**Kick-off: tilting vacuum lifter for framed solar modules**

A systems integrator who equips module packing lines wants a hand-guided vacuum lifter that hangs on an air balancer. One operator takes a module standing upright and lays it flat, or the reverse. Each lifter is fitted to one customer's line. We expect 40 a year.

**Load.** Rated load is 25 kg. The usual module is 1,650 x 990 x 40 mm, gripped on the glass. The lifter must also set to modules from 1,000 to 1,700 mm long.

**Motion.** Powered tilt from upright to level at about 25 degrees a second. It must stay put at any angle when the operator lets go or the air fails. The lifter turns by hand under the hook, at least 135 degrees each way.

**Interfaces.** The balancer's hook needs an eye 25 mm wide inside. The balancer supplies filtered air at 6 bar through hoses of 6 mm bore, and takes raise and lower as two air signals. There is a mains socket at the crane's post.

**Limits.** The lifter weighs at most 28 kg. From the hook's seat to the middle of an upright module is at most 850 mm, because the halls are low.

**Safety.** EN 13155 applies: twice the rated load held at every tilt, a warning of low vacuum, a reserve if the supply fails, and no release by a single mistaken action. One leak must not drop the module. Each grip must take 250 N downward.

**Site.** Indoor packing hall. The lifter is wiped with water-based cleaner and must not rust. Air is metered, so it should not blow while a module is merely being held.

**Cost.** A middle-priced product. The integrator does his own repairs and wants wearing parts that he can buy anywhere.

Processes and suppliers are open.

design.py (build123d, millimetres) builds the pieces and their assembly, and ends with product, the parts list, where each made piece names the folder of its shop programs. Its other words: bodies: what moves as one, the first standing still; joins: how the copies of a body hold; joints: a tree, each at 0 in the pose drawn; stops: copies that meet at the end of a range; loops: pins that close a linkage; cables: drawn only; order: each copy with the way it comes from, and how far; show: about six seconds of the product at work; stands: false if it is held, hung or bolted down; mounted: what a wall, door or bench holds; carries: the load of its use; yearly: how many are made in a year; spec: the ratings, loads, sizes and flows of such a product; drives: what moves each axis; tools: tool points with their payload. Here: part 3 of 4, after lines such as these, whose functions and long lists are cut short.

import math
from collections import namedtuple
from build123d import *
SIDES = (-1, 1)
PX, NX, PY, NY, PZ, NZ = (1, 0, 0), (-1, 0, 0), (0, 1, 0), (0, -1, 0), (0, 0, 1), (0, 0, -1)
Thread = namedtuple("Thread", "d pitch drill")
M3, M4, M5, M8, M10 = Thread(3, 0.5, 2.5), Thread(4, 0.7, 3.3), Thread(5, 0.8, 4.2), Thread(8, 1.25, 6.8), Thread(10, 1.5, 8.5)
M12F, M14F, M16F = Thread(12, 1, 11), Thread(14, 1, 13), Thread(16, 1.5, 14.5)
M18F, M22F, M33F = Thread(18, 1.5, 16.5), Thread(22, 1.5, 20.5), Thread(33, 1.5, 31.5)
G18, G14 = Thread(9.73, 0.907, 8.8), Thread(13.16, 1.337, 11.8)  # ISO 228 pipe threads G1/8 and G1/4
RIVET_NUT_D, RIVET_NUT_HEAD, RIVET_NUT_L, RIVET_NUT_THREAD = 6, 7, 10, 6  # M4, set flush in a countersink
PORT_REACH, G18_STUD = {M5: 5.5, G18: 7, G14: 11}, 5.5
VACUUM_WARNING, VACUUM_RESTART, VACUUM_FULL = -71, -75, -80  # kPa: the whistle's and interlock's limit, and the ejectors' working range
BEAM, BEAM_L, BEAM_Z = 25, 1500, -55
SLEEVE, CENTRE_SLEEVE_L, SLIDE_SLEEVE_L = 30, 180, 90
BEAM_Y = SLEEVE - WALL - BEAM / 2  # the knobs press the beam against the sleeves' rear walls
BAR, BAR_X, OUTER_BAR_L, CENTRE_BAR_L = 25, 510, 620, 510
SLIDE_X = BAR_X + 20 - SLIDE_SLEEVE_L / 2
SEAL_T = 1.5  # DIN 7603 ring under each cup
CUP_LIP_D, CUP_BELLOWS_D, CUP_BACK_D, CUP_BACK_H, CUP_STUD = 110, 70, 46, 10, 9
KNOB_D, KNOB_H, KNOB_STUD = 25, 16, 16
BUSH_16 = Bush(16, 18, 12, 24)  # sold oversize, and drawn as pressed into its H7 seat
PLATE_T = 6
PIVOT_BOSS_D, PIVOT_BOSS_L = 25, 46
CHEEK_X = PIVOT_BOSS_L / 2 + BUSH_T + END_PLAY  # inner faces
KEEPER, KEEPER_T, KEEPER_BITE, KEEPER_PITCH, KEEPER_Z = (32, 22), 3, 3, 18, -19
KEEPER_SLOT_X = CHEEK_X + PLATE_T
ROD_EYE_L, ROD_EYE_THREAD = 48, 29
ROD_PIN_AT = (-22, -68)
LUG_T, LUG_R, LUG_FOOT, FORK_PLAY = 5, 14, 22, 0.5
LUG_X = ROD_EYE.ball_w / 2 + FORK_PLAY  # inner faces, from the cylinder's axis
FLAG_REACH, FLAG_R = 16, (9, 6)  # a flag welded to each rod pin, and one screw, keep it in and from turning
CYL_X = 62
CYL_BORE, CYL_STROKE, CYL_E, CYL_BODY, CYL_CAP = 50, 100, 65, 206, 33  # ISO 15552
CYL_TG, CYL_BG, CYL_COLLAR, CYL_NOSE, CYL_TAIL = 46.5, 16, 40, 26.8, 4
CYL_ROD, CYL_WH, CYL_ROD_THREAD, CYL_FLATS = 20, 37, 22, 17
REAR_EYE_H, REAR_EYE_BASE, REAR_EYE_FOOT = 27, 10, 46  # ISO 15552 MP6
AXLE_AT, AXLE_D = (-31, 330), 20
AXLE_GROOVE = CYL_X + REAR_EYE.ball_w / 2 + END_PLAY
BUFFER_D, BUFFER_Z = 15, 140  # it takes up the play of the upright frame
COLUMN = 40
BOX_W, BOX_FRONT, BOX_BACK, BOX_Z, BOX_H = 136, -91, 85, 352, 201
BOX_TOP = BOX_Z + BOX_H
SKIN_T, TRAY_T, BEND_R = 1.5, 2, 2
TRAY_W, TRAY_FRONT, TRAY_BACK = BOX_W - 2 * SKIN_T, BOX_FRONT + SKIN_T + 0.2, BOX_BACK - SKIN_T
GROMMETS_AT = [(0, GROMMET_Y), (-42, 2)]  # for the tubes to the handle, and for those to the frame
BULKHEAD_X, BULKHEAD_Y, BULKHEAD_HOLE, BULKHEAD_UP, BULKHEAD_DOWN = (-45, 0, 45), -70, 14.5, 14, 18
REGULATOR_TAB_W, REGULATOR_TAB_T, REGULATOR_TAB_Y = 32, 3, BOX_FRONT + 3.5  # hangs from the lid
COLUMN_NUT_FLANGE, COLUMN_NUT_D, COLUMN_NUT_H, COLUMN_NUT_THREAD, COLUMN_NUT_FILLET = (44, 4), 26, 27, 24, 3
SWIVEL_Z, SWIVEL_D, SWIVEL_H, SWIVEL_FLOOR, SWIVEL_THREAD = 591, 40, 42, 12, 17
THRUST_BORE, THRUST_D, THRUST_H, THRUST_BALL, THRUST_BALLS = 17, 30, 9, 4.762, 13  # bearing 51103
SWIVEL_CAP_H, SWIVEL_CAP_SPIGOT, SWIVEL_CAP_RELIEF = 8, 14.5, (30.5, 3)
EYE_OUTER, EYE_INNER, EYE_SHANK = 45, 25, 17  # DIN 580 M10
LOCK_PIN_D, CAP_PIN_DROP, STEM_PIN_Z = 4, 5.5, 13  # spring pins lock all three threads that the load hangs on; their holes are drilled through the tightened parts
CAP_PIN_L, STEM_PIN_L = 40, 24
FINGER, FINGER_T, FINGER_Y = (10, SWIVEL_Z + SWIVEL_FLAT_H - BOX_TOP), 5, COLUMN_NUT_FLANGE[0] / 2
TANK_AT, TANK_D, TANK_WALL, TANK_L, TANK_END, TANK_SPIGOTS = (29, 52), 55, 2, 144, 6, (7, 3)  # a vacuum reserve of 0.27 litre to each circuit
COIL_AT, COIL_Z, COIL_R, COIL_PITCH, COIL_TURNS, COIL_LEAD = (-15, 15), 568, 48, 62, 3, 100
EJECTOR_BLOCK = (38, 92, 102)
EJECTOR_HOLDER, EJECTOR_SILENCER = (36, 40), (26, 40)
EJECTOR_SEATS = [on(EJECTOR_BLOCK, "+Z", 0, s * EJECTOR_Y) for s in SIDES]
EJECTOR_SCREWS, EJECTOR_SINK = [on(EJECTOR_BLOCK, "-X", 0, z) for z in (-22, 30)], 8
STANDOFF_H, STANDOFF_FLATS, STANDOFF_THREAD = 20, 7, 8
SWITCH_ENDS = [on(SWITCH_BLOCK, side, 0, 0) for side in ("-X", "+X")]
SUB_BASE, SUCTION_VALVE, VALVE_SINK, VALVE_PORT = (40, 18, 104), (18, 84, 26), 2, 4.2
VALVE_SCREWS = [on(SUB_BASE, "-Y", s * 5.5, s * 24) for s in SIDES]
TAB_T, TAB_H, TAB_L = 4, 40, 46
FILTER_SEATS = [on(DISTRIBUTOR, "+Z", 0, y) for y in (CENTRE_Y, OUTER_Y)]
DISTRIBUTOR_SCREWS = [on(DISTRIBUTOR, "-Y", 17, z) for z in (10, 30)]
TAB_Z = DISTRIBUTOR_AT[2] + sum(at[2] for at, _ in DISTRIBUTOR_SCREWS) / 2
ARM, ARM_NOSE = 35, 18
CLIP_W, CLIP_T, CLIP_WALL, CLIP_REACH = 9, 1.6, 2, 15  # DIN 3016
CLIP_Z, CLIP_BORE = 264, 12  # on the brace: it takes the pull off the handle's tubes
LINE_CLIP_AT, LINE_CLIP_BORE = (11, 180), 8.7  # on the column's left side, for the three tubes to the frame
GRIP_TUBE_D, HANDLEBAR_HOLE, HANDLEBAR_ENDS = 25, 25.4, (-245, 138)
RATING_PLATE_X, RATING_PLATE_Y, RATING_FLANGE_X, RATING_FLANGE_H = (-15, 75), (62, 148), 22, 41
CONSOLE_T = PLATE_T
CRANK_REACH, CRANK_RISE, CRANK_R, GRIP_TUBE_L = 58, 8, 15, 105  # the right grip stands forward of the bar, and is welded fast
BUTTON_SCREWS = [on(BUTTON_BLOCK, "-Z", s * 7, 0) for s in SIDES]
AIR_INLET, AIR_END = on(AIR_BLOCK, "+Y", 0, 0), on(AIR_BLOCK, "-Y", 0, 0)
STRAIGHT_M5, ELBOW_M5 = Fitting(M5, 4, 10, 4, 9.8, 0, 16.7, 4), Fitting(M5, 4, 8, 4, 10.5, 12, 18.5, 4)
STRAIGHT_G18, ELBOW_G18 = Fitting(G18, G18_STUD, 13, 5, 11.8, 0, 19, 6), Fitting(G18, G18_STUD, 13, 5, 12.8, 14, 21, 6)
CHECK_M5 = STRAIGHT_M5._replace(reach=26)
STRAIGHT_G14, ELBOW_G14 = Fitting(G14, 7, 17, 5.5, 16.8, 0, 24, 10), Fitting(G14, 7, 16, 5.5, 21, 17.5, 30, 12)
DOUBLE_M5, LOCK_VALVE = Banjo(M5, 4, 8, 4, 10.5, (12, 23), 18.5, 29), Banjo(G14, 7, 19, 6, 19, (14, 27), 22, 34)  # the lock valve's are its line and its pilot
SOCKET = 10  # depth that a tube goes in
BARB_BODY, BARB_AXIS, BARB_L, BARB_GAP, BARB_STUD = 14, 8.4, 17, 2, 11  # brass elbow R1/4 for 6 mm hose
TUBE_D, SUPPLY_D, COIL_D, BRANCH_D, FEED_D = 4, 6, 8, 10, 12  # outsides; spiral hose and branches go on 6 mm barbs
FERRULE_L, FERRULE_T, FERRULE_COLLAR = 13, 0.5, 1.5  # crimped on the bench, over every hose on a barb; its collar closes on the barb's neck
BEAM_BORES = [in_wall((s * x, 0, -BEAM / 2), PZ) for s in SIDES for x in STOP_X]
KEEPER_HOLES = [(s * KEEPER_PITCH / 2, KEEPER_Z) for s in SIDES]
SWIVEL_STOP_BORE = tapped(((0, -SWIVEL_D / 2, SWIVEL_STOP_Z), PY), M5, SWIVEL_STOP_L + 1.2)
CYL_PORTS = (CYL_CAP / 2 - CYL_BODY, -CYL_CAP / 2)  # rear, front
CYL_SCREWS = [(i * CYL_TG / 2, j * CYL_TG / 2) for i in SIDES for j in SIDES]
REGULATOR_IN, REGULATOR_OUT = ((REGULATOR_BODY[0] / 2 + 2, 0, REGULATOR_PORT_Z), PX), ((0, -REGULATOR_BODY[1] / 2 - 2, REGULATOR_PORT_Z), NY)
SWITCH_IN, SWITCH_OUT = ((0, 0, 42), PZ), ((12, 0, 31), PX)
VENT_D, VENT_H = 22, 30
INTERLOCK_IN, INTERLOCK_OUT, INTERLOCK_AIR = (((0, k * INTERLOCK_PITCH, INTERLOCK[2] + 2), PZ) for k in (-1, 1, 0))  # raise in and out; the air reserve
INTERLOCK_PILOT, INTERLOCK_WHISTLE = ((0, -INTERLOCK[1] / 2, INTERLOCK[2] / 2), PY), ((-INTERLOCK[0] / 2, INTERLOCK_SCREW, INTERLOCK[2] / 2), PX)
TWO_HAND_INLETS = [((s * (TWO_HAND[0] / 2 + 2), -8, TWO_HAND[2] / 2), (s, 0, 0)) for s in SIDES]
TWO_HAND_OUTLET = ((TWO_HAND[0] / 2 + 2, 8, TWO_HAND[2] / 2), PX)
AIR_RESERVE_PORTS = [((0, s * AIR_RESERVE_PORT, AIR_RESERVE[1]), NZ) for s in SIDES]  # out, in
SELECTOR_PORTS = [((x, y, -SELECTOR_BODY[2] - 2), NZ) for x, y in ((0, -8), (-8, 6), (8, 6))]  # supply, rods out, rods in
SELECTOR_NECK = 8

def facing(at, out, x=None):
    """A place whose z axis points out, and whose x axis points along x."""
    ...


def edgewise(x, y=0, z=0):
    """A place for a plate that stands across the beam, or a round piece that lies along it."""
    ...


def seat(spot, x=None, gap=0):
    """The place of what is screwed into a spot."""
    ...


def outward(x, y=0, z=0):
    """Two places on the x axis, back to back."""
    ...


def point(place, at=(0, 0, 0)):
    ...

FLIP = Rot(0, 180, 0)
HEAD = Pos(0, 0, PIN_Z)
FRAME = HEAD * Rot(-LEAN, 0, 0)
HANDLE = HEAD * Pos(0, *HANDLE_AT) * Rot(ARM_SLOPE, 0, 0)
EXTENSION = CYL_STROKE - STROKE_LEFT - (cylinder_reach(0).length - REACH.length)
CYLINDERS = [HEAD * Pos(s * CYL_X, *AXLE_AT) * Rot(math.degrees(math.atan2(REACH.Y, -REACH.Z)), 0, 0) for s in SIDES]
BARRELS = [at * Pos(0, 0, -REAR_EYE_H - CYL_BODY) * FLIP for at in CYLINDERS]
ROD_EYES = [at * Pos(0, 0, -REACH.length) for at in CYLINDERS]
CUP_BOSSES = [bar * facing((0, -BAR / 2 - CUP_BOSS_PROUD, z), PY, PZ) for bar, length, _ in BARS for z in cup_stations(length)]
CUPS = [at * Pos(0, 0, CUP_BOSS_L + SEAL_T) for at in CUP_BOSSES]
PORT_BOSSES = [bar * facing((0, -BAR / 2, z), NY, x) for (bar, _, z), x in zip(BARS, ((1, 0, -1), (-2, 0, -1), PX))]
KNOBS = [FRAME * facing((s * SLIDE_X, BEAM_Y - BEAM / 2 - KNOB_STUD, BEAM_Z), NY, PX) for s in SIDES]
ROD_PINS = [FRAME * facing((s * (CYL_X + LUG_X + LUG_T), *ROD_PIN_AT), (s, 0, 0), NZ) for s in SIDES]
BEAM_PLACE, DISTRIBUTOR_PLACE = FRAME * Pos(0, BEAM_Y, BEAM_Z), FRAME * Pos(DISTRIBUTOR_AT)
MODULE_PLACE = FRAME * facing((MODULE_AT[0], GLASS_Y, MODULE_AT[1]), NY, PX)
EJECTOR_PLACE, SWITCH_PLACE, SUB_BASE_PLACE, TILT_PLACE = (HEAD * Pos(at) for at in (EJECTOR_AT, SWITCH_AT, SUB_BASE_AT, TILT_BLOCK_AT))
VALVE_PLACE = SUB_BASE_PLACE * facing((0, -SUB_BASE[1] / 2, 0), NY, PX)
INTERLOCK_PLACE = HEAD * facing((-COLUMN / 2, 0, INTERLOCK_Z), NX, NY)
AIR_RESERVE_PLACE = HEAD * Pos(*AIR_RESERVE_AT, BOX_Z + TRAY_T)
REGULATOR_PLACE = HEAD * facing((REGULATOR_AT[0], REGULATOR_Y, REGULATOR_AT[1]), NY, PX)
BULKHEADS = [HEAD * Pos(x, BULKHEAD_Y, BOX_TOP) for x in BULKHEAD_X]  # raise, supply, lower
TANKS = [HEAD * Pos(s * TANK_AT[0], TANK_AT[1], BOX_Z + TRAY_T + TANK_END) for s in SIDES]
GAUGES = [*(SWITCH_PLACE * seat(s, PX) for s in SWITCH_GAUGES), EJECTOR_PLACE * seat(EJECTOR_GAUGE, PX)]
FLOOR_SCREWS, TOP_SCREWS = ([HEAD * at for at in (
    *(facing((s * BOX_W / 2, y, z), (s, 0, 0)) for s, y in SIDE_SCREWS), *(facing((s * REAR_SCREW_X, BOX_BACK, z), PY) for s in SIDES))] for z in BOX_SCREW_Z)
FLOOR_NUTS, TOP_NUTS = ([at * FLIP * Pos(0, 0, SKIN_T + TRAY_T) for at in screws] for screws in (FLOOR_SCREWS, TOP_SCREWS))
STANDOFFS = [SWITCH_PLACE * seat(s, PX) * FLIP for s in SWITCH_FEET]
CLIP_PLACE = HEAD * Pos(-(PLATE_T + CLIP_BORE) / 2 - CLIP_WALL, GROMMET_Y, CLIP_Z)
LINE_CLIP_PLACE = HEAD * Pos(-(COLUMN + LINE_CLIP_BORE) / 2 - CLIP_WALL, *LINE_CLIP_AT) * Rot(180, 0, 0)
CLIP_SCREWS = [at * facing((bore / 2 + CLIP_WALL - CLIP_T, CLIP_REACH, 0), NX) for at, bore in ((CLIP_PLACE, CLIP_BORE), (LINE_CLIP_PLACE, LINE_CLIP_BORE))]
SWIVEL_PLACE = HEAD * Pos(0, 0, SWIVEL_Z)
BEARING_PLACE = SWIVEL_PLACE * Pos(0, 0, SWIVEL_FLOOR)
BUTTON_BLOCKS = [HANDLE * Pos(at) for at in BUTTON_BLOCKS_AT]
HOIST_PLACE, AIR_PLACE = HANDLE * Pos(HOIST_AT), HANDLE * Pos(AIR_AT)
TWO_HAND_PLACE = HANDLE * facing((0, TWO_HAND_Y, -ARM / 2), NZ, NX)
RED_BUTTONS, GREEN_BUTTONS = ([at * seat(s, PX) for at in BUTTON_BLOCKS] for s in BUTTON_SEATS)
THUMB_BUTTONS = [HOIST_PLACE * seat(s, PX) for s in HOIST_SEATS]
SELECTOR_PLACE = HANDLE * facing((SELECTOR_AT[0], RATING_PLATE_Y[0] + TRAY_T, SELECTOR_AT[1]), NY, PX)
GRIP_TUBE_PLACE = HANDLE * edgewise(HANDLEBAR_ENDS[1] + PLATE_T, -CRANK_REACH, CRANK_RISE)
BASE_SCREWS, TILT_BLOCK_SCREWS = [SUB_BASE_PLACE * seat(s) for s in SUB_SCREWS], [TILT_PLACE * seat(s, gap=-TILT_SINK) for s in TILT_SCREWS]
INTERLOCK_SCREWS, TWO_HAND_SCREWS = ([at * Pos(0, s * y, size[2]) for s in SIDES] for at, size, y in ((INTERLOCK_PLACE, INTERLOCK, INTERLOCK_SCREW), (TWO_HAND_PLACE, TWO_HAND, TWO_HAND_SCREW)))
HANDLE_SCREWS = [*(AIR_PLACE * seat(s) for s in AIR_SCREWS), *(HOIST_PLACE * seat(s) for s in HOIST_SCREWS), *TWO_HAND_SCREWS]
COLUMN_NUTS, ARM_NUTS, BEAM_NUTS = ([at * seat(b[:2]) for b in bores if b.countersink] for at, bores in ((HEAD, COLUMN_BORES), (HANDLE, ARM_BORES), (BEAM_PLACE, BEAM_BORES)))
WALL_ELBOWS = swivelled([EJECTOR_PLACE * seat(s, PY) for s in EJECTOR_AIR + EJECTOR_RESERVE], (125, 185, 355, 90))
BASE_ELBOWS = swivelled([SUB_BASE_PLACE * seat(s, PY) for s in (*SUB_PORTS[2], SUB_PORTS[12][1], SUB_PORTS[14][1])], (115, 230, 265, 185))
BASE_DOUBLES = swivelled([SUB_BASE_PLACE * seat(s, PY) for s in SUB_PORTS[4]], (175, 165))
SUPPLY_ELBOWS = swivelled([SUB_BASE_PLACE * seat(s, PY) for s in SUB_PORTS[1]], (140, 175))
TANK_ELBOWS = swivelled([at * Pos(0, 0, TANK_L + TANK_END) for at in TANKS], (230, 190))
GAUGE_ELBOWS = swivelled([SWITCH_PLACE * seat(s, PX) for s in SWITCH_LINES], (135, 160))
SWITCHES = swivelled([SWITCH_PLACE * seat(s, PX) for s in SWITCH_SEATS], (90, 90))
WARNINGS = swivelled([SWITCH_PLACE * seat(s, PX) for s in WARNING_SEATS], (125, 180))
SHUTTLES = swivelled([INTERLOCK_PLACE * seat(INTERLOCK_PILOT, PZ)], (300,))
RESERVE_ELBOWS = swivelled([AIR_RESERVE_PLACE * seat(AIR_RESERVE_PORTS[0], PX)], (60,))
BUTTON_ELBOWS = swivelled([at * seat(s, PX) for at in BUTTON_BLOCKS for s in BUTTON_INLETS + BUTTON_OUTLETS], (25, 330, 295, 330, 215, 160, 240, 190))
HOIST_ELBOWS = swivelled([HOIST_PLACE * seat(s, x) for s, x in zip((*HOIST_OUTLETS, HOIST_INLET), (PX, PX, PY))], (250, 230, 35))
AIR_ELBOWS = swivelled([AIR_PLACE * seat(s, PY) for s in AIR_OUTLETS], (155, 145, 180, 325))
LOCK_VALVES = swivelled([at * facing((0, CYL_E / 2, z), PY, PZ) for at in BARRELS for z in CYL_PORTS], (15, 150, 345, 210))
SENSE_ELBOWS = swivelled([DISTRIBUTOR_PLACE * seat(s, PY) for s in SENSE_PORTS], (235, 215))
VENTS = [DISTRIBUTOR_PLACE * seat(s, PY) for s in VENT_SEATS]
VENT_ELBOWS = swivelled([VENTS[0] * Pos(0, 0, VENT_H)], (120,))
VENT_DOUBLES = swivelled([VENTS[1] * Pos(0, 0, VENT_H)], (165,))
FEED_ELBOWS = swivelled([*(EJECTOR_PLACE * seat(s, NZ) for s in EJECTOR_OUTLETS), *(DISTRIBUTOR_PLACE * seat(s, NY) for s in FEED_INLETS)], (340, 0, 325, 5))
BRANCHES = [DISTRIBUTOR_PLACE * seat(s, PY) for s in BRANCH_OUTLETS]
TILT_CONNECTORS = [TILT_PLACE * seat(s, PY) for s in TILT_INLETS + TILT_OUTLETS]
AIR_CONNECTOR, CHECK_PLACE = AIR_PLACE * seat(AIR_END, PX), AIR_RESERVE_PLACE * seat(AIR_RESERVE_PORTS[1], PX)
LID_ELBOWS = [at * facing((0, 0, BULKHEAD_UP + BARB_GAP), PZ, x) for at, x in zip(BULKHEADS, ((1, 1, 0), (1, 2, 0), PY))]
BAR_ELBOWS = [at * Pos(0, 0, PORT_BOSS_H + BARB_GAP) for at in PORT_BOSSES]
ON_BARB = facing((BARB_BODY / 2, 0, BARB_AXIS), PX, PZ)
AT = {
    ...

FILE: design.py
    "Cup boss": CUP_BOSSES,
    "Port boss": PORT_BOSSES,
    "Clamp nut": [FRAME * facing((s * SLIDE_X, 0, BEAM_Z), NY) for s in SIDES],
    "Cheek": [FRAME * edgewise(x) for x in (-CHEEK_X - PLATE_T, CHEEK_X)],
    "Rod lug": [FRAME * edgewise(s * CYL_X + x) for s in SIDES for x in (-LUG_X - LUG_T, LUG_X)],
    "Distributor tab": [FRAME * facing((-BAR / 2, SLEEVE + TAB_T, TAB_Z), NY, PX)],
    "Distributor": [DISTRIBUTOR_PLACE],
    "Distributor screw": [DISTRIBUTOR_PLACE * seat(s, gap=TAB_T) for s in DISTRIBUTOR_SCREWS],
    "Filter": [DISTRIBUTOR_PLACE * seat(s) for s in FILTER_SEATS],
    "Branch connector": BRANCHES,
    "Vent valve": VENTS,
    "Brass elbow": BAR_ELBOWS + LID_ELBOWS,
    "Cup fitting": CUPS, "Cup bellows": CUPS, "Cup lip": CUPS,
    "Sealing ring": [at * Pos(0, 0, -SEAL_T) for at in CUPS],
    "Branch ferrule": [at * ON_BARB for at in BAR_ELBOWS],
    "Coil ferrule": [at * ON_BARB for at in LID_ELBOWS],
    "Star knob": KNOBS, "Knob stud": KNOBS,
    "Stop screw": [BEAM_PLACE * seat(b[:2]) for b in BEAM_BORES],
    "Beam plug": [FRAME * at for at in outward(BEAM_L / 2, BEAM_Y, BEAM_Z)],
    # tilt hinge and linkage
    "Tilt pin": [FRAME * edgewise(0)],
    "Keeper": [FRAME * edgewise(KEEPER_SLOT_X)],
    "Keeper screw": [*(FRAME * edgewise(KEEPER_SLOT_X + KEEPER_T, *p) for p in KEEPER_HOLES), *(at * Pos(FLAG_REACH, 0, KEEPER_T) for at in ROD_PINS)],
    "Rod pin": ROD_PINS, "Pin flag": ROD_PINS,
    "Cylinder body": BARRELS,
    "Cylinder rod": [at * Pos(0, 0, EXTENSION) for at in BARRELS],
    "Rear eye": CYLINDERS,
    "Rear ball": [HEAD * at for at in outward(CYL_X, *AXLE_AT)],
    "Cylinder screw": [at * Pos(x, y, REAR_EYE_BASE - REAR_EYE_H) for at in CYLINDERS for x, y in CYL_SCREWS],
    "Rod eye": ROD_EYES,
    "Rod ball": [FRAME * at for at in outward(CYL_X, *ROD_PIN_AT)],
    "Rod nut": [at * Pos(0, 0, EXTENSION + CYL_WH) for at in BARRELS],
    "Lock valve": LOCK_VALVES,
    "Bush 16": [*(HEAD * at for at in outward(PIVOT_BOSS_L / 2)), SWIVEL_PLACE * FLIP],
    "Circlip 16": [HEAD * at for at in outward(AXLE_GROOVE, *AXLE_AT)],
    # column and box
    "Column": [HEAD],
    "Pivot boss": [HEAD * edgewise(0)],
    "Hanger": [HEAD * edgewise(x, *AXLE_AT) for x in (-COLUMN / 2 - PLATE_T, COLUMN / 2)],
    "Axle": [HEAD * edgewise(0, *AXLE_AT)],
    "Buffer": [HEAD * facing((0, COLUMN / 2, BUFFER_Z), PY)],
    "Tilt manifold": [TILT_PLACE],
    "Floor": [HEAD * Pos(0, 0, BOX_Z)],
    "Lid": [HEAD * Pos(0, 0, BOX_TOP) * FLIP],
    "Regulator tab": [REGULATOR_PLACE],
    "Housing": [HEAD],
    "Side plate": [HEAD * edgewise(-BOX_W / 2)],
    "Rear cover": [HEAD * facing((0, TRAY_BACK, BOX_Z + BOX_H / 2), PY, PX)],
    "Box screw": [*FLOOR_SCREWS, *TOP_SCREWS, CLIP_SCREWS[0]],
    "Tube clip": [CLIP_PLACE],
    "Line clip": [LINE_CLIP_PLACE],
    "Clip screw": CLIP_SCREWS[1:],
    "Press nut M4": FLOOR_NUTS + TOP_NUTS,
    "Press nut M5": [EJECTOR_PLACE * seat(s, gap=-EJECTOR_BLOCK[0] - SKIN_T) * FLIP for s in EJECTOR_SCREWS],
    "Grommet": [HEAD * Pos(*at, BOX_Z + TRAY_T) for at in GROMMETS_AT],
    "Supply bulkhead": BULKHEADS[1:2],
    "Hoist bulkhead": BULKHEADS[::2],
    "Bulkhead nut": [at * FLIP * Pos(0, 0, TRAY_T) for at in BULKHEADS],
    "Regulator": [REGULATOR_PLACE],
    "Regulator nut": [REGULATOR_PLACE * Pos(0, 0, REGULATOR_TAB_T)],
    "Ejector block": [EJECTOR_PLACE],
    "Ejector screw": [EJECTOR_PLACE * seat(s, gap=-EJECTOR_SINK) for s in EJECTOR_SCREWS],
    "Ejector elbow": FEED_ELBOWS,
    "Ejector": [EJECTOR_PLACE * seat(s) for s in EJECTOR_SEATS],
    "Silencer": [EJECTOR_PLACE * seat(s, gap=EJECTOR_HOLDER[1]) for s in EJECTOR_SEATS],
    "Switch manifold": [SWITCH_PLACE],
    "Standoff": STANDOFFS,
    "Manifold screw": [at * FLIP * Pos(0, 0, STANDOFF_H + TRAY_T) for at in STANDOFFS],
    "Gallery plug": [SWITCH_PLACE * seat(s) for s in SWITCH_ENDS],
    "Vacuum switch": SWITCHES,
    "Warning switch": WARNINGS,
    "Interlock valve": [INTERLOCK_PLACE],
    "Shuttle valve": SHUTTLES,
    "Whistle": [INTERLOCK_PLACE * seat(INTERLOCK_WHISTLE, PZ)],
    "Air reserve": [AIR_RESERVE_PLACE],
    "Check valve": [CHECK_PLACE],
    "Gauge case": GAUGES, "Gauge dial": GAUGES, "Gauge pointer": GAUGES, "Gauge window": GAUGES,
    "Sub base": [SUB_BASE_PLACE],
    "Suction valve": [VALVE_PLACE],
    "Valve screw": [SUB_BASE_PLACE * seat(s, gap=SUCTION_VALVE[2] - VALVE_SINK) for s in VALVE_SCREWS],
    "Block screw": BASE_SCREWS + TILT_BLOCK_SCREWS + INTERLOCK_SCREWS + HANDLE_SCREWS,
    "Rivet nut": COLUMN_NUTS + ARM_NUTS + BEAM_NUTS,
    "Tank shell": TANKS,
    "Tank foot": [at * FLIP for at in TANKS],
    "Tank head": [at * Pos(0, 0, TANK_L) for at in TANKS],
    "Tank screw": [*(at * FLIP * Pos(0, 0, TANK_END + TRAY_T) for at in TANKS), AIR_RESERVE_PLACE * FLIP * Pos(0, 0, TRAY_T)],
    "Elbow M5": WALL_ELBOWS + BASE_ELBOWS + TANK_ELBOWS + GAUGE_ELBOWS + RESERVE_ELBOWS + BUTTON_ELBOWS + HOIST_ELBOWS + AIR_ELBOWS + SENSE_ELBOWS + VENT_ELBOWS,
    "Double elbow": BASE_DOUBLES + VENT_DOUBLES,
    "Supply elbow": SUPPLY_ELBOWS,
    "Connector M5": [*TILT_CONNECTORS, AIR_CONNECTOR],
    "Supply connector": [AIR_PLACE * seat(AIR_INLET)],
    # swivel
    "Column nut": [HEAD * Pos(0, 0, BOX_TOP)],
    "Swivel stem": [BEARING_PLACE * Pos(0, 0, THRUST_H)],
    "Lock nut": [HEAD * Pos(0, 0, BOX_TOP + COLUMN_NUT_H)],
    "Stem pin": [HEAD * facing((0, 0, BOX_TOP + STEM_PIN_Z), PX, PZ)],
    "Stop finger": [HEAD * facing((0, FINGER_Y + FINGER_T, BOX_TOP), NY, PX)],
    "Swivel housing": [SWIVEL_PLACE],
    "Swivel stop": [SWIVEL_PLACE * seat(SWIVEL_STOP_BORE[:2])],
    "Ball race": [BEARING_PLACE], "Shaft washer": [BEARING_PLACE],
    "Swivel cap": [SWIVEL_PLACE * Pos(0, 0, SWIVEL_H)],
    "Eye bolt": [SWIVEL_PLACE * Pos(0, 0, SWIVEL_H + SWIVEL_CAP_H)],
    "Cap pin": [SWIVEL_PLACE * facing((0, 0, SWIVEL_H - CAP_PIN_DROP), PX, PZ)],
    # handle
    "Handle arm": [HANDLE],
    "Arm cap": [HANDLE * facing((0, -ARM_NOSE, 0), NY, PX)],
    "Brace": [HEAD * edgewise(-PLATE_T / 2)],
    "Handlebar": [HANDLE * edgewise(0)],
    "Left grip": [HANDLE * facing((HANDLEBAR_ENDS[0], 0, 0), NX)],
    "Rating plate": [HANDLE * Pos(0, RATING_PLATE_Y[0], ARM / 2 + TRAY_T)],
    "Left console": [HANDLE * Pos(0, 0, -GRIP_TUBE_D / 2 - CONSOLE_T)],
    "Right console": [HANDLE * Pos(0, 0, GRIP_TUBE_D / 2)],
    "Crank": [HANDLE * edgewise(HANDLEBAR_ENDS[1])],
    "Grip tube": [GRIP_TUBE_PLACE],
    "Right grip": [GRIP_TUBE_PLACE * Pos(0, 0, GRIP_TUBE_L)],
    "Button block": BUTTON_BLOCKS,
    "Button block screw": [at * seat(s) for at in BUTTON_BLOCKS for s in BUTTON_SCREWS],
    "Hoist block": [HOIST_PLACE],
    "Air manifold": [AIR_PLACE],
    "Two-hand valve": [TWO_HAND_PLACE],
    "Guarded valve": RED_BUTTONS, "Red button": RED_BUTTONS,
    "Push valve": GREEN_BUTTONS, "Green button": GREEN_BUTTONS,
    "Plunger valve": THUMB_BUTTONS, "Plunger": THUMB_BUTTONS,
    "Selector body": [SELECTOR_PLACE], "Selector knob": [SELECTOR_PLACE],
    "Selector nut": [SELECTOR_PLACE * Pos(0, 0, TRAY_T)],
    # the load
    "Module frame": [MODULE_PLACE], "Module laminate": [MODULE_PLACE], "Module ribbons": [MODULE_PLACE]}


# ================================================================ hoses and tubes
BLACK, BLUE = "black rubber", "#3f9be8 plastic"


def via(frame, *points, body="column"):
    return [(body, Vector(point(frame, p))) for p in points]


def stub(place, at, out, length=SOCKET, body="column"):
    """The straight end of a hose in or on its fitting, from the inside outward."""
    return via(place, Vector(at) - length * Vector(out), at, body=body)


def plugged(place, f=ELBOW_M5, body="column"):
    return stub(place, (f.reach, 0, f.axis), PX, body=body) if f.axis else stub(place, (0, 0, f.reach), PZ, body=body)


def under_lid(place):
    return stub(place, (0, 0, -BULKHEAD_DOWN), NZ)


def barbed(place, body="column"):
    return stub(place, (BARB_BODY / 2 + BARB_L, 0, BARB_AXIS), PX, BARB_L - FERRULE_COLLAR, body)


def stacked(place, level, b=DOUBLE_M5, body="column"):
    return stub(place, (b.reach, 0, b.axes[level]), PX, body=body)


def clipped(d, angle, out, place=CLIP_PLACE, bore=CLIP_BORE):
    """A tube's straight run through a clip, against its liner; the thick one lies in front."""
    return stub(place, Vector(0, (d - bore) / 2, 0).rotate(Axis.Z, angle) + Vector(out) * CLIP_W / 2, out, CLIP_W)

def line_clipped(angle, out):
    """The same in the column's clip, which lies upside down."""
    return clipped(TUBE_D, angle, -Vector(out), LINE_CLIP_PLACE, LINE_CLIP_BORE)


def run_on(first, second):
    """Two stretches of one tube, which share their run through the clip."""
    return {**first, "through": first["through"] + second["through"][2:]}


def hose(d, finish, start, way, end):
    """A hose from one stub to another, in a fair curve through the points of its way."""
    bodies, points = zip(*start, *way, *reversed(end))
    legs = [(b - a).normalized() for a, b in zip(points, points[1:])]
    ways = [legs[0], legs[0], *((a + b).normalized() for a, b in zip(legs[1:-2], legs[2:-1])), legs[-1], legs[-1]]
    return {"d": d, "finish": finish, "through": [[body, [round(v, 2) for v in at], [round(v, 4) for v in w]] for body, at, w in zip(bodies, points, ways)]}


def coil(finish, elbow, layer, *tail):
    """One strand of the spiral hose, which winds round the balancer's rope and takes up its travel and the swivel's twist."""
    turns = [k / 6 for k in range(6 * COIL_TURNS + 1)]
    spiral = [(COIL_AT[0] + COIL_R * math.cos(math.tau * t), COIL_AT[1] + COIL_R * math.sin(math.tau * t), COIL_Z + layer * COIL_D + COIL_PITCH * t) for t in turns]
    top = COIL_Z + COIL_PITCH * COIL_TURNS + COIL_LEAD
    return hose(COIL_D, finish, barbed(elbow), via(HEAD, *tail, *spiral), stub(HEAD, (COIL_AT[0] + COIL_R, COIL_AT[1] + COIL_R - layer * COIL_D, top), NZ, body="hook"))


# One supply and no electrics: filtered air at 6 bar from the balancer, through the middle strand of the spiral hose to the regulator.
# From there: the suction valve, each vacuum switch and its ejector; and, through the manifold under the arm, the buttons, the hoist valves and the tilt selector.
# While both ejectors run they take 240 l/min, and the valves and tubes leave them 2.8 bar. Threads without a sealing ring of their own are set with thread sealant.
# Both green buttons pilot the suction valve on. Both red ones, within half a second, pilot it off through the two-hand valve, and it opens the vents on the frame.
# Gauges and switches read the cups through lines of their own. The vacuum switches hold each circuit in the working range.
# The interlock valve passes the raise signal only while it has a pilot: from both warning switches in series (both circuits beyond the warning limit), or from the released suction valve.
# Without a pilot, as when the supply fails, its spring exhausts the raise line and lets the air reserve blow the whistle. Lowering is never blocked.
# The selector feeds the cylinders through the lock valves in their ports, their brake: a torn tube moves nothing.
# The other two strands take the raise and lower signals up to the balancer's valve. Letting go exhausts the signals and stops hoist and tilt; loss of air vents no cup.
CABLES = [
    coil(BLUE, LID_ELBOWS[0], 2, (12, -28, 579)),  # raise
    coil(BLUE, LID_ELBOWS[1], 1),  # supply
    coil(BLACK, LID_ELBOWS[2], 0),  # lower
    hose(SUPPLY_D, BLUE, under_lid(BULKHEADS[1]), via(HEAD, (-3, -70, 517), (-12, -70, 508)), stub(REGULATOR_PLACE, *REGULATOR_IN)),  # air in
    hose(SUPPLY_D, BLUE, stub(REGULATOR_PLACE, *REGULATOR_OUT),  # regulator to the suction valve
         via(HEAD, (-39, -74, 474), (-17, -84, 464), (13, -83, 469), (26, -73, 473)), plugged(SUPPLY_ELBOWS[1], ELBOW_G18)),
    run_on(  # on to the handle
        hose(SUPPLY_D, BLACK, plugged(SUPPLY_ELBOWS[0], ELBOW_G18), via(HEAD, (-17, -56, 400), (-7, -55, 355), (-8, -57, 310)), clipped(SUPPLY_D, 0, PZ)),
        hose(SUPPLY_D, BLACK, clipped(SUPPLY_D, 0, NZ), via(HEAD, (-14, -62, 231), (-24, -102, 171), (-22, -143, 122)), plugged(AT["Supply connector"][0], STRAIGHT_G18))),
    hose(TUBE_D, BLUE, stacked(BASE_DOUBLES[0], 1), via(HEAD, (-44, -59, 482), (-49, -71, 467)), stub(SWITCHES[0], *SWITCH_IN)),  # suction air, outer circuit
    hose(TUBE_D, BLUE, stacked(BASE_DOUBLES[1], 1), via(HEAD, (46, -68, 494), (49, -78, 482)), stub(SWITCHES[1], *SWITCH_IN)),  # suction air, centre circuit
    hose(TUBE_D, BLUE, stub(SWITCHES[0], *SWITCH_OUT), via(HEAD, (-48, -32, 437), (-54, -16, 391)), plugged(WALL_ELBOWS[1])),  # to the rear ejector
    hose(TUBE_D, BLUE, stub(SWITCHES[1], *SWITCH_OUT), via(HEAD, (39, -41, 431), (17, -37, 416), (-36, -46, 420)), plugged(WALL_ELBOWS[0])),  # to the front ejector
    hose(TUBE_D, BLUE, stacked(BASE_DOUBLES[1], 0), via(HEAD, (27, -61, 492), (19, -70, 478)), stub(WARNINGS[1], *SWITCH_IN)),  # suction air to the warning switches
    hose(TUBE_D, BLUE, stub(WARNINGS[1], *SWITCH_OUT), via(HEAD, (-3, -73, 454), (10, -71, 511), (-19, -83, 515)), stub(WARNINGS[0], *SWITCH_IN)),  # both in series
    hose(TUBE_D, BLUE, stub(WARNINGS[0], *SWITCH_OUT), via(HEAD, (-43, -34, 443)), stacked(SHUTTLES[0], 1)),  # safe vacuum, to the interlock's pilot
    hose(TUBE_D, BLACK, plugged(BASE_ELBOWS[0]), via(HEAD, (-28, -26, 398), (-57, -13, 402), (-59, -33, 438)), stacked(SHUTTLES[0], 0)),  # released, to the same
    hose(TUBE_D, BLUE, stacked(BASE_DOUBLES[0], 0), via(HEAD, (-25, -76, 504), (-23, -51, 530), (-25, 18, 532), (7, 25, 514)), plugged(CHECK_PLACE, CHECK_M5)),  # fills the air reserve
    hose(TUBE_D, BLUE, plugged(RESERVE_ELBOWS[0]), via(HEAD, (54, 32, 508), (19, 33, 528), (-39, 29, 531), (-62, 13, 513)), stub(INTERLOCK_PLACE, *INTERLOCK_AIR)),  # air for the whistle
    hose(TUBE_D, BLACK, plugged(WALL_ELBOWS[3]), via(HEAD, (-56, 21, 493), (-50, 27, 515)), plugged(TANK_ELBOWS[0])),  # outer reserve
    hose(TUBE_D, BLACK, plugged(WALL_ELBOWS[2]), via(HEAD, (-47, 21, 468), (-39, 20, 517), (-26, 30, 538)), plugged(TANK_ELBOWS[1])),  # centre reserve
    run_on(  # outer vacuum to its gauge and switches, with slack for the tilt
        hose(TUBE_D, BLACK, plugged(GAUGE_ELBOWS[0]), via(HEAD, (-53, -41, 369), (-45, -1, 354), (-32, 13, 273)), line_clipped(0, PZ)),
        hose(TUBE_D, BLACK, line_clipped(0, NZ), via(HEAD, (-27, 6, 102), (-32, -5, 51)) + via(FRAME, (-35, 10, -5), body="frame"), plugged(SENSE_ELBOWS[1], body="frame"))),
    run_on(  # centre vacuum to its gauge and switches
        hose(TUBE_D, BLACK, plugged(GAUGE_ELBOWS[1]), via(HEAD, (-9, -37, 377), (-31, -7, 362), (-40, 14, 332), (-34, 6, 252)), line_clipped(120, PZ)),
        hose(TUBE_D, BLACK, line_clipped(120, NZ), via(HEAD, (-28, -11, 76), (-38, -12, 27)) + via(FRAME, (-39, 11, 4), body="frame"), plugged(SENSE_ELBOWS[0], body="frame"))),
    run_on(  # pilot of the vents, with slack for the tilt
        hose(TUBE_D, BLACK, plugged(BASE_ELBOWS[1]), via(HEAD, (15, -44, 414), (-17, -25, 389), (-43, 5, 357), (-43, 11, 265)), line_clipped(240, PZ)),
        hose(TUBE_D, BLACK, line_clipped(240, NZ), via(HEAD, (-43, 9, 78), (-47, -7, 16)) + via(FRAME, (-51, 14, -31), body="frame"), stacked(VENT_DOUBLES[0], 0, body="frame"))),
    hose(TUBE_D, BLACK, stacked(VENT_DOUBLES[0], 1, body="frame"), via(FRAME, (-88, 25, -32), (-124, 29, -12), body="frame"), plugged(VENT_ELBOWS[0], body="frame")),  # on to the second vent
    hose(TUBE_D, BLACK, plugged(AIR_ELBOWS[1]), via(HANDLE, (-33, 70, -47), (-71, 17, -54)), plugged(BUTTON_ELBOWS[0])),  # air to the left red button
    hose(TUBE_D, BLACK, plugged(AIR_ELBOWS[0]), via(HANDLE, (-52, 44, -49)), plugged(BUTTON_ELBOWS[1])),  # air to the left green button
    hose(TUBE_D, BLACK, plugged(AIR_CONNECTOR, STRAIGHT_M5), via(HANDLE, (14, 25, -26), (53, -32, -26)), plugged(BUTTON_ELBOWS[4])),  # air to the right red button
    hose(TUBE_D, BLACK, plugged(AIR_ELBOWS[2]), via(HANDLE, (40, 32, -25)), plugged(HOIST_ELBOWS[2])),  # air to the hoist valves
    hose(TUBE_D, BLACK, plugged(AIR_ELBOWS[3]), via(HANDLE, (57, 169, -34)), stub(SELECTOR_PLACE, *SELECTOR_PORTS[0])),  # air to the tilt selector
    hose(TUBE_D, BLACK, plugged(BUTTON_ELBOWS[3]), via(HANDLE, (-44, 35, -37), (38, -41, -26), (77, -67, -25)), plugged(BUTTON_ELBOWS[5])),  # green buttons in series
    hose(TUBE_D, BLACK, plugged(BUTTON_ELBOWS[2]),  # left red button to the two-hand valve
         via(HANDLE, (-104, 77, -53), (-79, 127, -43), (-36, 198, -29)), stub(TWO_HAND_PLACE, *TWO_HAND_INLETS[1])),
    hose(TUBE_D, BLACK, plugged(BUTTON_ELBOWS[6]),  # right red button to the two-hand valve
         via(HANDLE, (64, 12, -26), (54, 99, -26), (37, 192, -27)), stub(TWO_HAND_PLACE, *TWO_HAND_INLETS[0])),
    run_on(  # release
        hose(TUBE_D, BLACK, stub(TWO_HAND_PLACE, *TWO_HAND_OUTLET), via(HEAD, (-39, -98, 169), (-27, -77, 200)), clipped(TUBE_D, 210, NZ)),
        hose(TUBE_D, BLACK, clipped(TUBE_D, 210, PZ), via(HEAD, (-9, -48, 299), (8, -46, 359), (24, -37, 393)), plugged(BASE_ELBOWS[2]))),
    run_on(  # suction
        hose(TUBE_D, BLACK, plugged(BUTTON_ELBOWS[7]),
             via(HANDLE, (70, -20, -42)) + via(HEAD, (28, -225, 3), (28, -147, -11), (22, -95, 18), (0, -71, 88), (-23, -51, 189)), clipped(TUBE_D, 150, NZ)),
        hose(TUBE_D, BLACK, clipped(TUBE_D, 150, PZ), via(HEAD, (-4, -50, 301), (9, -54, 358), (30, -59, 427), (35, -67, 482)), plugged(BASE_ELBOWS[3]))),
    run_on(  # raise, to the interlock
        hose(TUBE_D, BLACK, plugged(HOIST_ELBOWS[1]),
             via(HANDLE, (74, 25, -44)) + via(HEAD, (36, -232, -2), (34, -150, -19), (25, -87, 19), (-9, -70, 95), (-23, -54, 227)), clipped(TUBE_D, 270, NZ)),
        hose(TUBE_D, BLACK, clipped(TUBE_D, 270, PZ), via(HEAD, (-8, -49, 353), (0, -49, 384), (-46, -6, 434), (-61, -1, 469)), stub(INTERLOCK_PLACE, *INTERLOCK_IN))),
    hose(TUBE_D, BLACK, stub(INTERLOCK_PLACE, *INTERLOCK_OUT),  # raise, from the interlock
         via(HEAD, (-57, -6, 517), (-60, -25, 529), (-49, -55, 520), (-46, -66, 525)), under_lid(BULKHEADS[0])),
    run_on(  # lower
        hose(TUBE_D, BLACK, plugged(HOIST_ELBOWS[0]),
             via(HANDLE, (61, 33, -46)) + via(HEAD, (36, -238, 5), (33, -136, -10), (25, -88, 28), (2, -80, 85), (-25, -77, 163)), clipped(TUBE_D, 90, NZ)),
        hose(TUBE_D, BLACK, clipped(TUBE_D, 90, PZ), via(HEAD, (0, -57, 310), (7, -56, 371), (28, -54, 423), (50, -61, 484)), under_lid(BULKHEADS[2]))),
    hose(TUBE_D, BLACK, stub(SELECTOR_PLACE, *SELECTOR_PORTS[1]),  # tilt up
         via(HANDLE, (30, 225, 8)) + via(HEAD, (26, -5, 241), (32, 15, 271), (13, 26, 276)), plugged(TILT_CONNECTORS[0], STRAIGHT_M5)),
    hose(TUBE_D, BLACK, stub(SELECTOR_PLACE, *SELECTOR_PORTS[2]),  # tilt down
         via(HANDLE, (45, 183, 12)) + via(HEAD, (26, -70, 214), (26, -16, 261), (24, 18, 281), (10, 35, 277)), plugged(TILT_CONNECTORS[1], STRAIGHT_M5)),
    hose(TUBE_D, BLACK, plugged(TILT_CONNECTORS[2], STRAIGHT_M5), via(HEAD, (-60, 21, 236)), stacked(LOCK_VALVES[0], 0, LOCK_VALVE, body="left cylinder")),  # left cylinder: rod out
    hose(TUBE_D, BLACK, plugged(TILT_CONNECTORS[3], STRAIGHT_M5),  # left cylinder: pilot of that lock valve
         via(HEAD, (-62, 33, 236)), stacked(LOCK_VALVES[0], 1, LOCK_VALVE, body="left cylinder")),
    hose(TUBE_D, BLACK, plugged(TILT_CONNECTORS[5], STRAIGHT_M5),  # left cylinder: rod in
         via(HEAD, (-66, 33, 209), (-97, 4, 176)), stacked(LOCK_VALVES[1], 0, LOCK_VALVE, body="left cylinder")),
    hose(TUBE_D, BLACK, plugged(TILT_CONNECTORS[4], STRAIGHT_M5),  # left cylinder: pilot of that lock valve
         via(HEAD, (-62, 22, 205), (-79, 11, 173)), stacked(LOCK_VALVES[1], 1, LOCK_VALVE, body="left cylinder")),
    hose(TUBE_D, BLACK, plugged(TILT_CONNECTORS[6], STRAIGHT_M5), via(HEAD, (60, 21, 236)), stacked(LOCK_VALVES[2], 0, LOCK_VALVE, body="right cylinder")),  # right cylinder: rod out
    hose(TUBE_D, BLACK, plugged(TILT_CONNECTORS[7], STRAIGHT_M5),  # right cylinder: pilot of that lock valve
         via(HEAD, (62, 33, 236)), stacked(LOCK_VALVES[2], 1, LOCK_VALVE, body="right cylinder")),
    hose(TUBE_D, BLACK, plugged(TILT_CONNECTORS[9], STRAIGHT_M5),  # right cylinder: rod in
         via(HEAD, (67, 32, 209), (97, 4, 176)), stacked(LOCK_VALVES[3], 0, LOCK_VALVE, body="right cylinder")),
    hose(TUBE_D, BLACK, plugged(TILT_CONNECTORS[8], STRAIGHT_M5),  # right cylinder: pilot of that lock valve
         via(HEAD, (58, 23, 207), (78, 11, 172)), stacked(LOCK_VALVES[3], 1, LOCK_VALVE, body="right cylinder")),
    hose(FEED_D, BLACK, plugged(FEED_ELBOWS[0], ELBOW_G14),  # centre circuit, with slack for the tilt
         via(HEAD, (-114, -20, 309), (-112, 23, 226), (-114, -4, 162), (-107, -72, 93), (-104, -57, 30)), plugged(FEED_ELBOWS[2], ELBOW_G14, body="frame")),
    hose(FEED_D, BLACK, plugged(FEED_ELBOWS[1], ELBOW_G14),  # outer circuit, with slack for the tilt
         via(HEAD, (-96, 45, 315), (-115, 52, 226), (-145, -58, 151), (-132, -37, 82)), plugged(FEED_ELBOWS[3], ELBOW_G14, body="frame")),
    hose(BRANCH_D, BLACK, plugged(BRANCHES[0], STRAIGHT_G14, "frame"),  # left bar: its loop hangs in front of the beam, and draws out freely as the bar slides
         via(FRAME, (-187, 46, 12), (-266, -8, -38), (-292, 0, -124), (-350, 11, -150), (-404, 0, -113), (-437, -15, -36), (-462, 0, 34), body="frame"), barbed(BAR_ELBOWS[0], "left bar")),
    hose(BRANCH_D, BLACK, plugged(BRANCHES[1], STRAIGHT_G14, "frame"),  # centre bar
         via(FRAME, (-89, 47, -88), (-81, 32, -132), (-56, 18, -147), body="frame"), barbed(BAR_ELBOWS[1], "frame")),
    hose(BRANCH_D, BLACK, plugged(BRANCHES[2], STRAIGHT_G14, "frame"),  # right bar, with slack for its slide
         via(FRAME, (135, 67, 76), (336, 25, 207), (407, 12, 253), (504, 3, 278), (637, 19, 280), (762, 25, 229), (796, 25, 163), (722, 20, 101), (600, 12, 88), body="frame"),
         barbed(BAR_ELBOWS[2], "right bar")),
]


# ================================================================ bill of materials, joins and order of assembly
def copies(name, *numbers):
    """The names of these copies of a piece, or of all."""
    return [f"{name}-{n}" for n in numbers or range(1, len(AT[name]) + 1)]


def male(thread, z0, z1):
    return {"male": True, "d": thread.d, "pitch": thread.pitch, "from": [0, 0, z0], "to": [0, 0, z1]}


def female(thread, at, way, reach):
    return {"male": False, "d": thread.d, "pitch": thread.pitch, "from": list(at), "to": list(Vector(at) + reach * Vector(way))}


def taps(bores):
    return [female(b.size, b.at, b.way, b.reach) for b in bores if isinstance(b.size, Thread)]


def made(names, material, finish):
    return {name: {"folder": name.lower().replace(" ", "_"), "material": material, "finish": finish} for name in names}


def bought(name, material, finish, grams, *threads, **words):
    return {"bought": name, "material": material, "finish": finish, "grams": grams, **({"threads": list(threads)} if threads else {}), **words}


def standard(name):
    return {"bought": name, "finish": "stainless steel"}


def push_in(kind, size, f, grams):
    return bought(f"push-in {kind} {size}, {f.tube} mm tube, 10 bar", "brass", "nickel", grams, male(f.thread, 0, -f.stud))


def plain_bush(b, grams):
    return bought(f"flanged plain bush {b.bore} x {b.d} x {b.length}, flange {b.flange}, plastic", "filled pa6 with solid lubricant", "dark grey plastic", grams)


STAINLESS, ALUMINIUM = "stainless steel 304", "aluminium 6061-T6"
CYLINDER = "ISO air cylinder 50 x 100, female rod thread M10, magnetic piston, 1178 N at 6 bar"
ROD_END = "spherical rod end ISO 12240-4, male M10, bore 10, stainless, at least 8 kN"
REAR_MOUNT = "spherical rear flange ISO 15552 MP6 for bore 50, ball bore 16"
CUP = "bellows suction cup 110 mm with cleats, seals on 100 mm, two-hardness polyurethane, G1/4 male"
BEARING = "axial ball bearing 51103"
GAUGE = "vacuum gauge 27 mm, -1 to 0 bar, G1/8"
KNOB = "star knob 25, M5x16 stainless stud, DIN 6336"
PUSH_VALVE = "3/2 push-button valve cartridge M12x1, normally closed, exhaust past the stem, spring return, 10 bar"
GUARDED_VALVE = "3/2 push-button valve cartridge M12x1 with guard collar, normally closed, exhaust past the stem, spring return, 10 bar"
PLUNGER_VALVE = "3/2 metering push-button valve cartridge M12x1, normally closed, exhaust past the stem, spring return 10 N, stroke 4, 10 bar"
SELECTOR = "5/3 rotary selector valve, 22 mm panel, spring-centred, outlets exhausted at centre, 4 mm push-in, 10 bar"
SOLAR_MODULE = "framed solar module, 60 cells, 1650 x 990 x 40"
CARTRIDGE_THREAD = male(M12F, 0, -7)

PIECES = {
    **made(("Beam", "Centre sleeve", "Slide sleeve", "Outer crossbar", "Centre crossbar", "Bar cap", "Cup boss", "Port boss", "Clamp nut", "Cheek", "Rod lug", "Distributor tab",
            "Tilt pin", "Keeper", "Rod pin", "Pin flag", "Column", "Pivot boss", "Hanger", "Axle", "Floor", "Lid", "Regulator tab", "Housing", "Side plate", "Rear cover",
            "Column nut", "Stop finger", "Swivel stem", "Swivel housing", "Swivel cap",
            "Handle arm", "Arm cap", "Brace", "Handlebar", "Rating plate", "Left console", "Right console", "Crank", "Grip tube"), STAINLESS, "stainless steel"),
    **made(("Distributor", "Tilt manifold", "Switch manifold", "Sub base", "Air manifold"), ALUMINIUM, "anodised aluminium"),
    **made(("Tank shell", "Tank foot", "Tank head"), ALUMINIUM, "aluminium"),
    **made(("Ejector block", "Button block", "Hoist block"), ALUMINIUM, "black anodised"),
    **{name: standard(size) for name, size in (
        ("Distributor screw", "ISO7380 M5x16"), ("Stop screw", "ISO4762 M4x10"), ("Keeper screw", "ISO4762 M5x8"), ("Cylinder screw", "ISO4762 M8x20"), ("Box screw", "ISO7380 M4x6"),
        ("Ejector screw", "ISO4762 M5x35"), ("Manifold screw", "ISO7380 M4x8"), ("Valve screw", "ISO4762 M3x30"), ("Block screw", "ISO4762 M4x30"), ("Tank screw", "ISO7380 M5x8"),
        ("Button block screw", "ISO4762 M4x30"), ("Clip screw", "ISO7380 M4x12"), ("Swivel stop", "ISO4762 M5x6"), ("Gallery plug", "ISO4026 M5x4"),
        ("Lock nut", "ISO4035 M16x1.5"), ("Rod nut", "ISO4035 M10"))},
    **{f"Press nut {size}": {**standard(f"CLINCH {size}"), "material": "hardened stainless steel A286"} for size in ("M4", "M5")},  # the type for stainless sheet
    **{name: bought(f"spring pin ISO 8752 4 x {length}, stainless", "stainless spring steel 1.4310", "stainless steel", grams)
       for name, length, grams in (("Stem pin", STEM_PIN_L, 1.4), ("Cap pin", CAP_PIN_L, 2.4))},
    "Standoff": bought("hexagon standoff M4 x 20, male-female, brass", "brass", "nickel", 7, male(M4, 0, STANDOFF_THREAD), female(M4, (0, 0, -STANDOFF_H), PZ, STANDOFF_THREAD)),
    "Bush 16": plain_bush(BUSH_16, 1.22),
    "Circlip 16": bought("shaft circlip DIN 471 16 x 1, groove 15.2 x 1.1, stainless", "stainless spring steel 1.4122", "stainless steel", 0.8, flexible=True),
    "Rivet nut": bought("blind rivet nut M4, reduced head, sheet 0.5-3, stainless", STAINLESS, "stainless steel", 1.1, female(M4, (0, 0, -RIVET_NUT_L), PZ, RIVET_NUT_THREAD)),
    "Ball race": bought(BEARING, "bearing steel 100Cr6", "ground steel", 16.1),
    "Shaft washer": bought(BEARING, "bearing steel 100Cr6", "ground steel", 9.9),
    "Eye bolt": bought("eye bolt DIN580 M10, 230 kg, stainless steel A4", "forged stainless steel 316", "stainless steel", 90, male(M10, 0, -EYE_SHANK)),
    "Star knob": bought(KNOB, "pa6, glass-filled", "black plastic", 4.5),
    "Knob stud": bought(KNOB, STAINLESS, "stainless steel", 4.1, male(M5, 0, -KNOB_STUD)),
    "Beam plug": bought("tube end plug for tube 25 x 25 x 1-2.5", "polyethylene", "black plastic", 3.7),
    "Buffer": bought("rubber buffer 15 x 10, M4 stud", "rubber NR", "black rubber", 3.5, male(M4, 0, -RIVET_NUT_L)),
    "Grommet": bought("rubber grommet for a 30 mm hole, 30 x 24, 2 mm panel", "rubber", "black rubber", 4.2),
    "Left grip": bought("handle grip for 25 mm tube, 130 long", "rubber", "#3f9be8 rubber", 36),
    "Right grip": bought("handle grip for 25 mm tube, 100 long", "rubber", "#6e6256 rubber", 28),
    "Cylinder body": bought(CYLINDER, "aluminium", "anodised aluminium", 1135, *(female(M8, (x, y, z), way, CYL_BG) for x, y in CYL_SCREWS for z, way in ((0, NZ), (-CYL_BODY, PZ))),
                            *(female(G14, (0, CYL_E / 2, z), NY, 10) for z in CYL_PORTS)),
    "Cylinder rod": bought(CYLINDER, "chromed steel C45", "chrome", 555, female(M10, (0, 0, CYL_WH), NZ, CYL_ROD_THREAD)),
    "Rod eye": bought(ROD_END, STAINLESS, "stainless steel", 37.1, male(M10, ROD_EYE_L - ROD_EYE_THREAD, ROD_EYE_L)),
    "Rod ball": bought(ROD_END, "hardened stainless steel 440C", "stainless steel", 16.9),
    "Rear eye": bought(REAR_MOUNT, "aluminium", "anodised aluminium", 150),
    "Rear ball": bought(REAR_MOUNT, "bearing steel", "chrome", 54),
    "Cup fitting": bought(CUP, "aluminium", "#2b2b2b paint", 34, male(G14, 0, -CUP_STUD)),
    "Cup bellows": bought(CUP, "polyurethane rubber", "#f2d21b rubber", 30),
    "Cup lip": bought(CUP, "polyurethane rubber", "#27361f rubber", 39),
    "Sealing ring": bought("flat sealing ring DIN 7603 13.4 x 18 x 1.5, aluminium, for G1/4", "aluminium", "aluminium", 0.5),
    **{name: bought(f"crimp ferrule for 6 x {d} mm hose, brass", "brass", "brass", grams)
       for name, d, grams in (("Coil ferrule", COIL_D, 1.5), ("Branch ferrule", BRANCH_D, 2))},
    "Tube clip": bought("lined pipe clip DIN 3016, 12 mm, band 9", STAINLESS, "stainless steel", 5),
    "Line clip": bought("lined pipe clip DIN 3016, 9 mm, band 9", STAINLESS, "stainless steel", 4),
    "Brass elbow": bought("elbow hose barb fitting R1/4, hose 6 mm, brass", "brass", "brass", 37, male(G14, 0, -BARB_STUD)),
    "Ejector elbow": push_in("swivel elbow", "G1/4", ELBOW_G14, 48),
    "Branch connector": {**push_in("fitting", "G1/4", STRAIGHT_G14, 28), "finish": "brass"},
    "Elbow M5": push_in("swivel elbow", "M5", ELBOW_M5, 5.2), "Connector M5": push_in("fitting", "M5", STRAIGHT_M5, 5),
    "Supply elbow": push_in("swivel elbow", "G1/8", ELBOW_G18, 11), "Supply connector": push_in("fitting", "G1/8", STRAIGHT_G18, 10),
    "Double elbow": bought("push-in double swivel elbow M5, two 4 mm tubes, 10 bar", "brass", "nickel", 10, male(M5, 0, -DOUBLE_M5.stud)),
    "Shuttle valve": bought("screw-in shuttle valve M5, two 4 mm push-in inlets, 10 bar", "brass", "nickel", 11, male(M5, 0, -DOUBLE_M5.stud)),
    "Check valve": push_in("non-return valve", "M5", CHECK_M5, 9),
    **{name: bought(f"bulkhead fitting M14x1, G1/4 female to {tube} mm push-in", "brass", "nickel", 33, male(M14F, 0, 2 - BULKHEAD_DOWN), female(G14, (0, 0, BULKHEAD_UP), NZ, PORT_REACH[G14]))
       for name, tube in (("Supply bulkhead", 6), ("Hoist bulkhead", 4))},
    "Bulkhead nut": bought("panel nut M14x1", "brass", "nickel", 3.3, female(M14F, (0, 0, 0), PZ, 4)),
    "Regulator": bought("miniature pressure regulator, 1 to 8 bar, 350 l/min, 6 mm push-in, M18x1.5 neck", "PBT", "black plastic", 55, male(M18F, 0, 8)),
    "Regulator nut": bought("panel ring nut M18x1.5", "aluminium", "aluminium", 3.5, female(M18F, (0, 0, 0), PZ, 5)),
    "Selector nut": bought("panel ring nut M22x1.5", "aluminium", "aluminium", 4.2, female(M22F, (0, 0, 0), PZ, 5)),
    "Ejector": bought("multistage vacuum ejector cartridge with holder and non-return valve, 3.1 bar (2.3 to 7), -90 kPa, 2.8 l/s", "PA6", "#e0283c plastic", 55, male(M22F, 0, -10), female(G14, (0, 0, EJECTOR_HOLDER[1]), NZ, 10)),
    "Silencer": bought("through-flow silencer G1/4", "polyethylene", "#3a3a3c plastic", 16, male(G14, 0, -8)),
    "Filter": bought("screw-in vacuum filter M18x1.5, 50 micron", "PP", "white plastic", 9, male(M18F, 0, -9)),
    "Gauge case": bought(GAUGE, "stainless steel", "chrome", 22, male(G18, 0, -G18_STUD)),
    "Gauge dial": bought(GAUGE, "aluminium", "white paint", 0.6),
    "Gauge pointer": bought(GAUGE, "aluminium", "black paint", 0.1),
    "Gauge window": bought(GAUGE, "PC", "clear", 0.5),
    "Vacuum switch": bought(f"pneumatic vacuum switch, normally open, shuts at {VACUUM_FULL} kPa and opens at {VACUUM_RESTART}, 200 l/min, G1/8, 4 mm push-in", "PA6", "black plastic", 39,
                            male(G18, 0, -G18_STUD)),
    "Warning switch": bought(f"pneumatic vacuum switch 3/2, normally closed, passes beyond {VACUUM_WARNING} kPa, G1/8, 4 mm push-in", "PA6", "black plastic", 39, male(G18, 0, -G18_STUD)),
    "Interlock valve": bought("5/2 valve for two supplies, air pilot, spring return, M5 and 4 mm push-in, 10 bar", "aluminium", "anodised aluminium", 70,
                              *(female(M5, *s, PORT_REACH[M5]) for s in (INTERLOCK_PILOT, INTERLOCK_WHISTLE))),
    "Whistle": bought("pneumatic warning whistle M5, 1 to 8 bar, 2 l/min", "brass", "brass", 7, male(M5, 0, -4)),
    "Air reserve": bought("air reservoir 0.1 litre, 16 bar, two M5 ports", "stainless steel", "stainless steel", 150,
                          female(M5, (0, 0, 0), PZ, 7.5), *(female(M5, *s, PORT_REACH[M5]) for s in AIR_RESERVE_PORTS)),
    "Vent valve": bought("air-piloted vacuum release valve, normally closed, bore 7, G1/4, pilot M5", "aluminium", "anodised aluminium", 32,
                         male(G14, 0, -ELBOW_G14.stud), female(M5, (0, 0, VENT_H), NZ, PORT_REACH[M5])),
    "Suction valve": bought("5/2 sub-base valve with gasket, two air pilots, 18 mm, 10 bar", "aluminium", "anodised aluminium", 90),
    "Lock valve": bought("screw-in pilot-operated check valve with exhaust throttle, G1/4, 4 mm push-in, 10 bar", "brass", "nickel", 75, male(G14, 0, -LOCK_VALVE.stud)),
    "Two-hand valve": bought("pneumatic two-hand control valve, ISO 13851 type IIIA, 0.5 s, 4 mm push-in, 10 bar", "aluminium", "anodised aluminium", 85),
    "Guarded valve": bought(GUARDED_VALVE, "brass", "#e0202c paint", 32, CARTRIDGE_THREAD),
    "Red button": bought(GUARDED_VALVE, "POM", "#e0202c plastic", 3.5),
    "Push valve": bought(PUSH_VALVE, "brass", "nickel", 12, CARTRIDGE_THREAD),
    "Green button": bought(PUSH_VALVE, "POM", "#17805a plastic", 3.5),
    "Plunger valve": bought(PLUNGER_VALVE, "brass", "nickel", 12, CARTRIDGE_THREAD),
    "Plunger": bought(PLUNGER_VALVE, "POM", "light grey plastic", 1.1),
    "Selector body": bought(SELECTOR, "PBT", "black plastic", 60, male(M22F, 0, SELECTOR_NECK)),
    "Selector knob": bought(SELECTOR, "PA6", "black plastic", 5),
    "Module frame": bought(SOLAR_MODULE, "aluminium", "black anodised", 3000, prop=True),
    "Module laminate": bought(SOLAR_MODULE, "glass laminate", "#2a2624 paint", 15880, prop=True),
    "Module ribbons": bought(SOLAR_MODULE, "copper", "#7c7670 paint", 120, prop=True)}
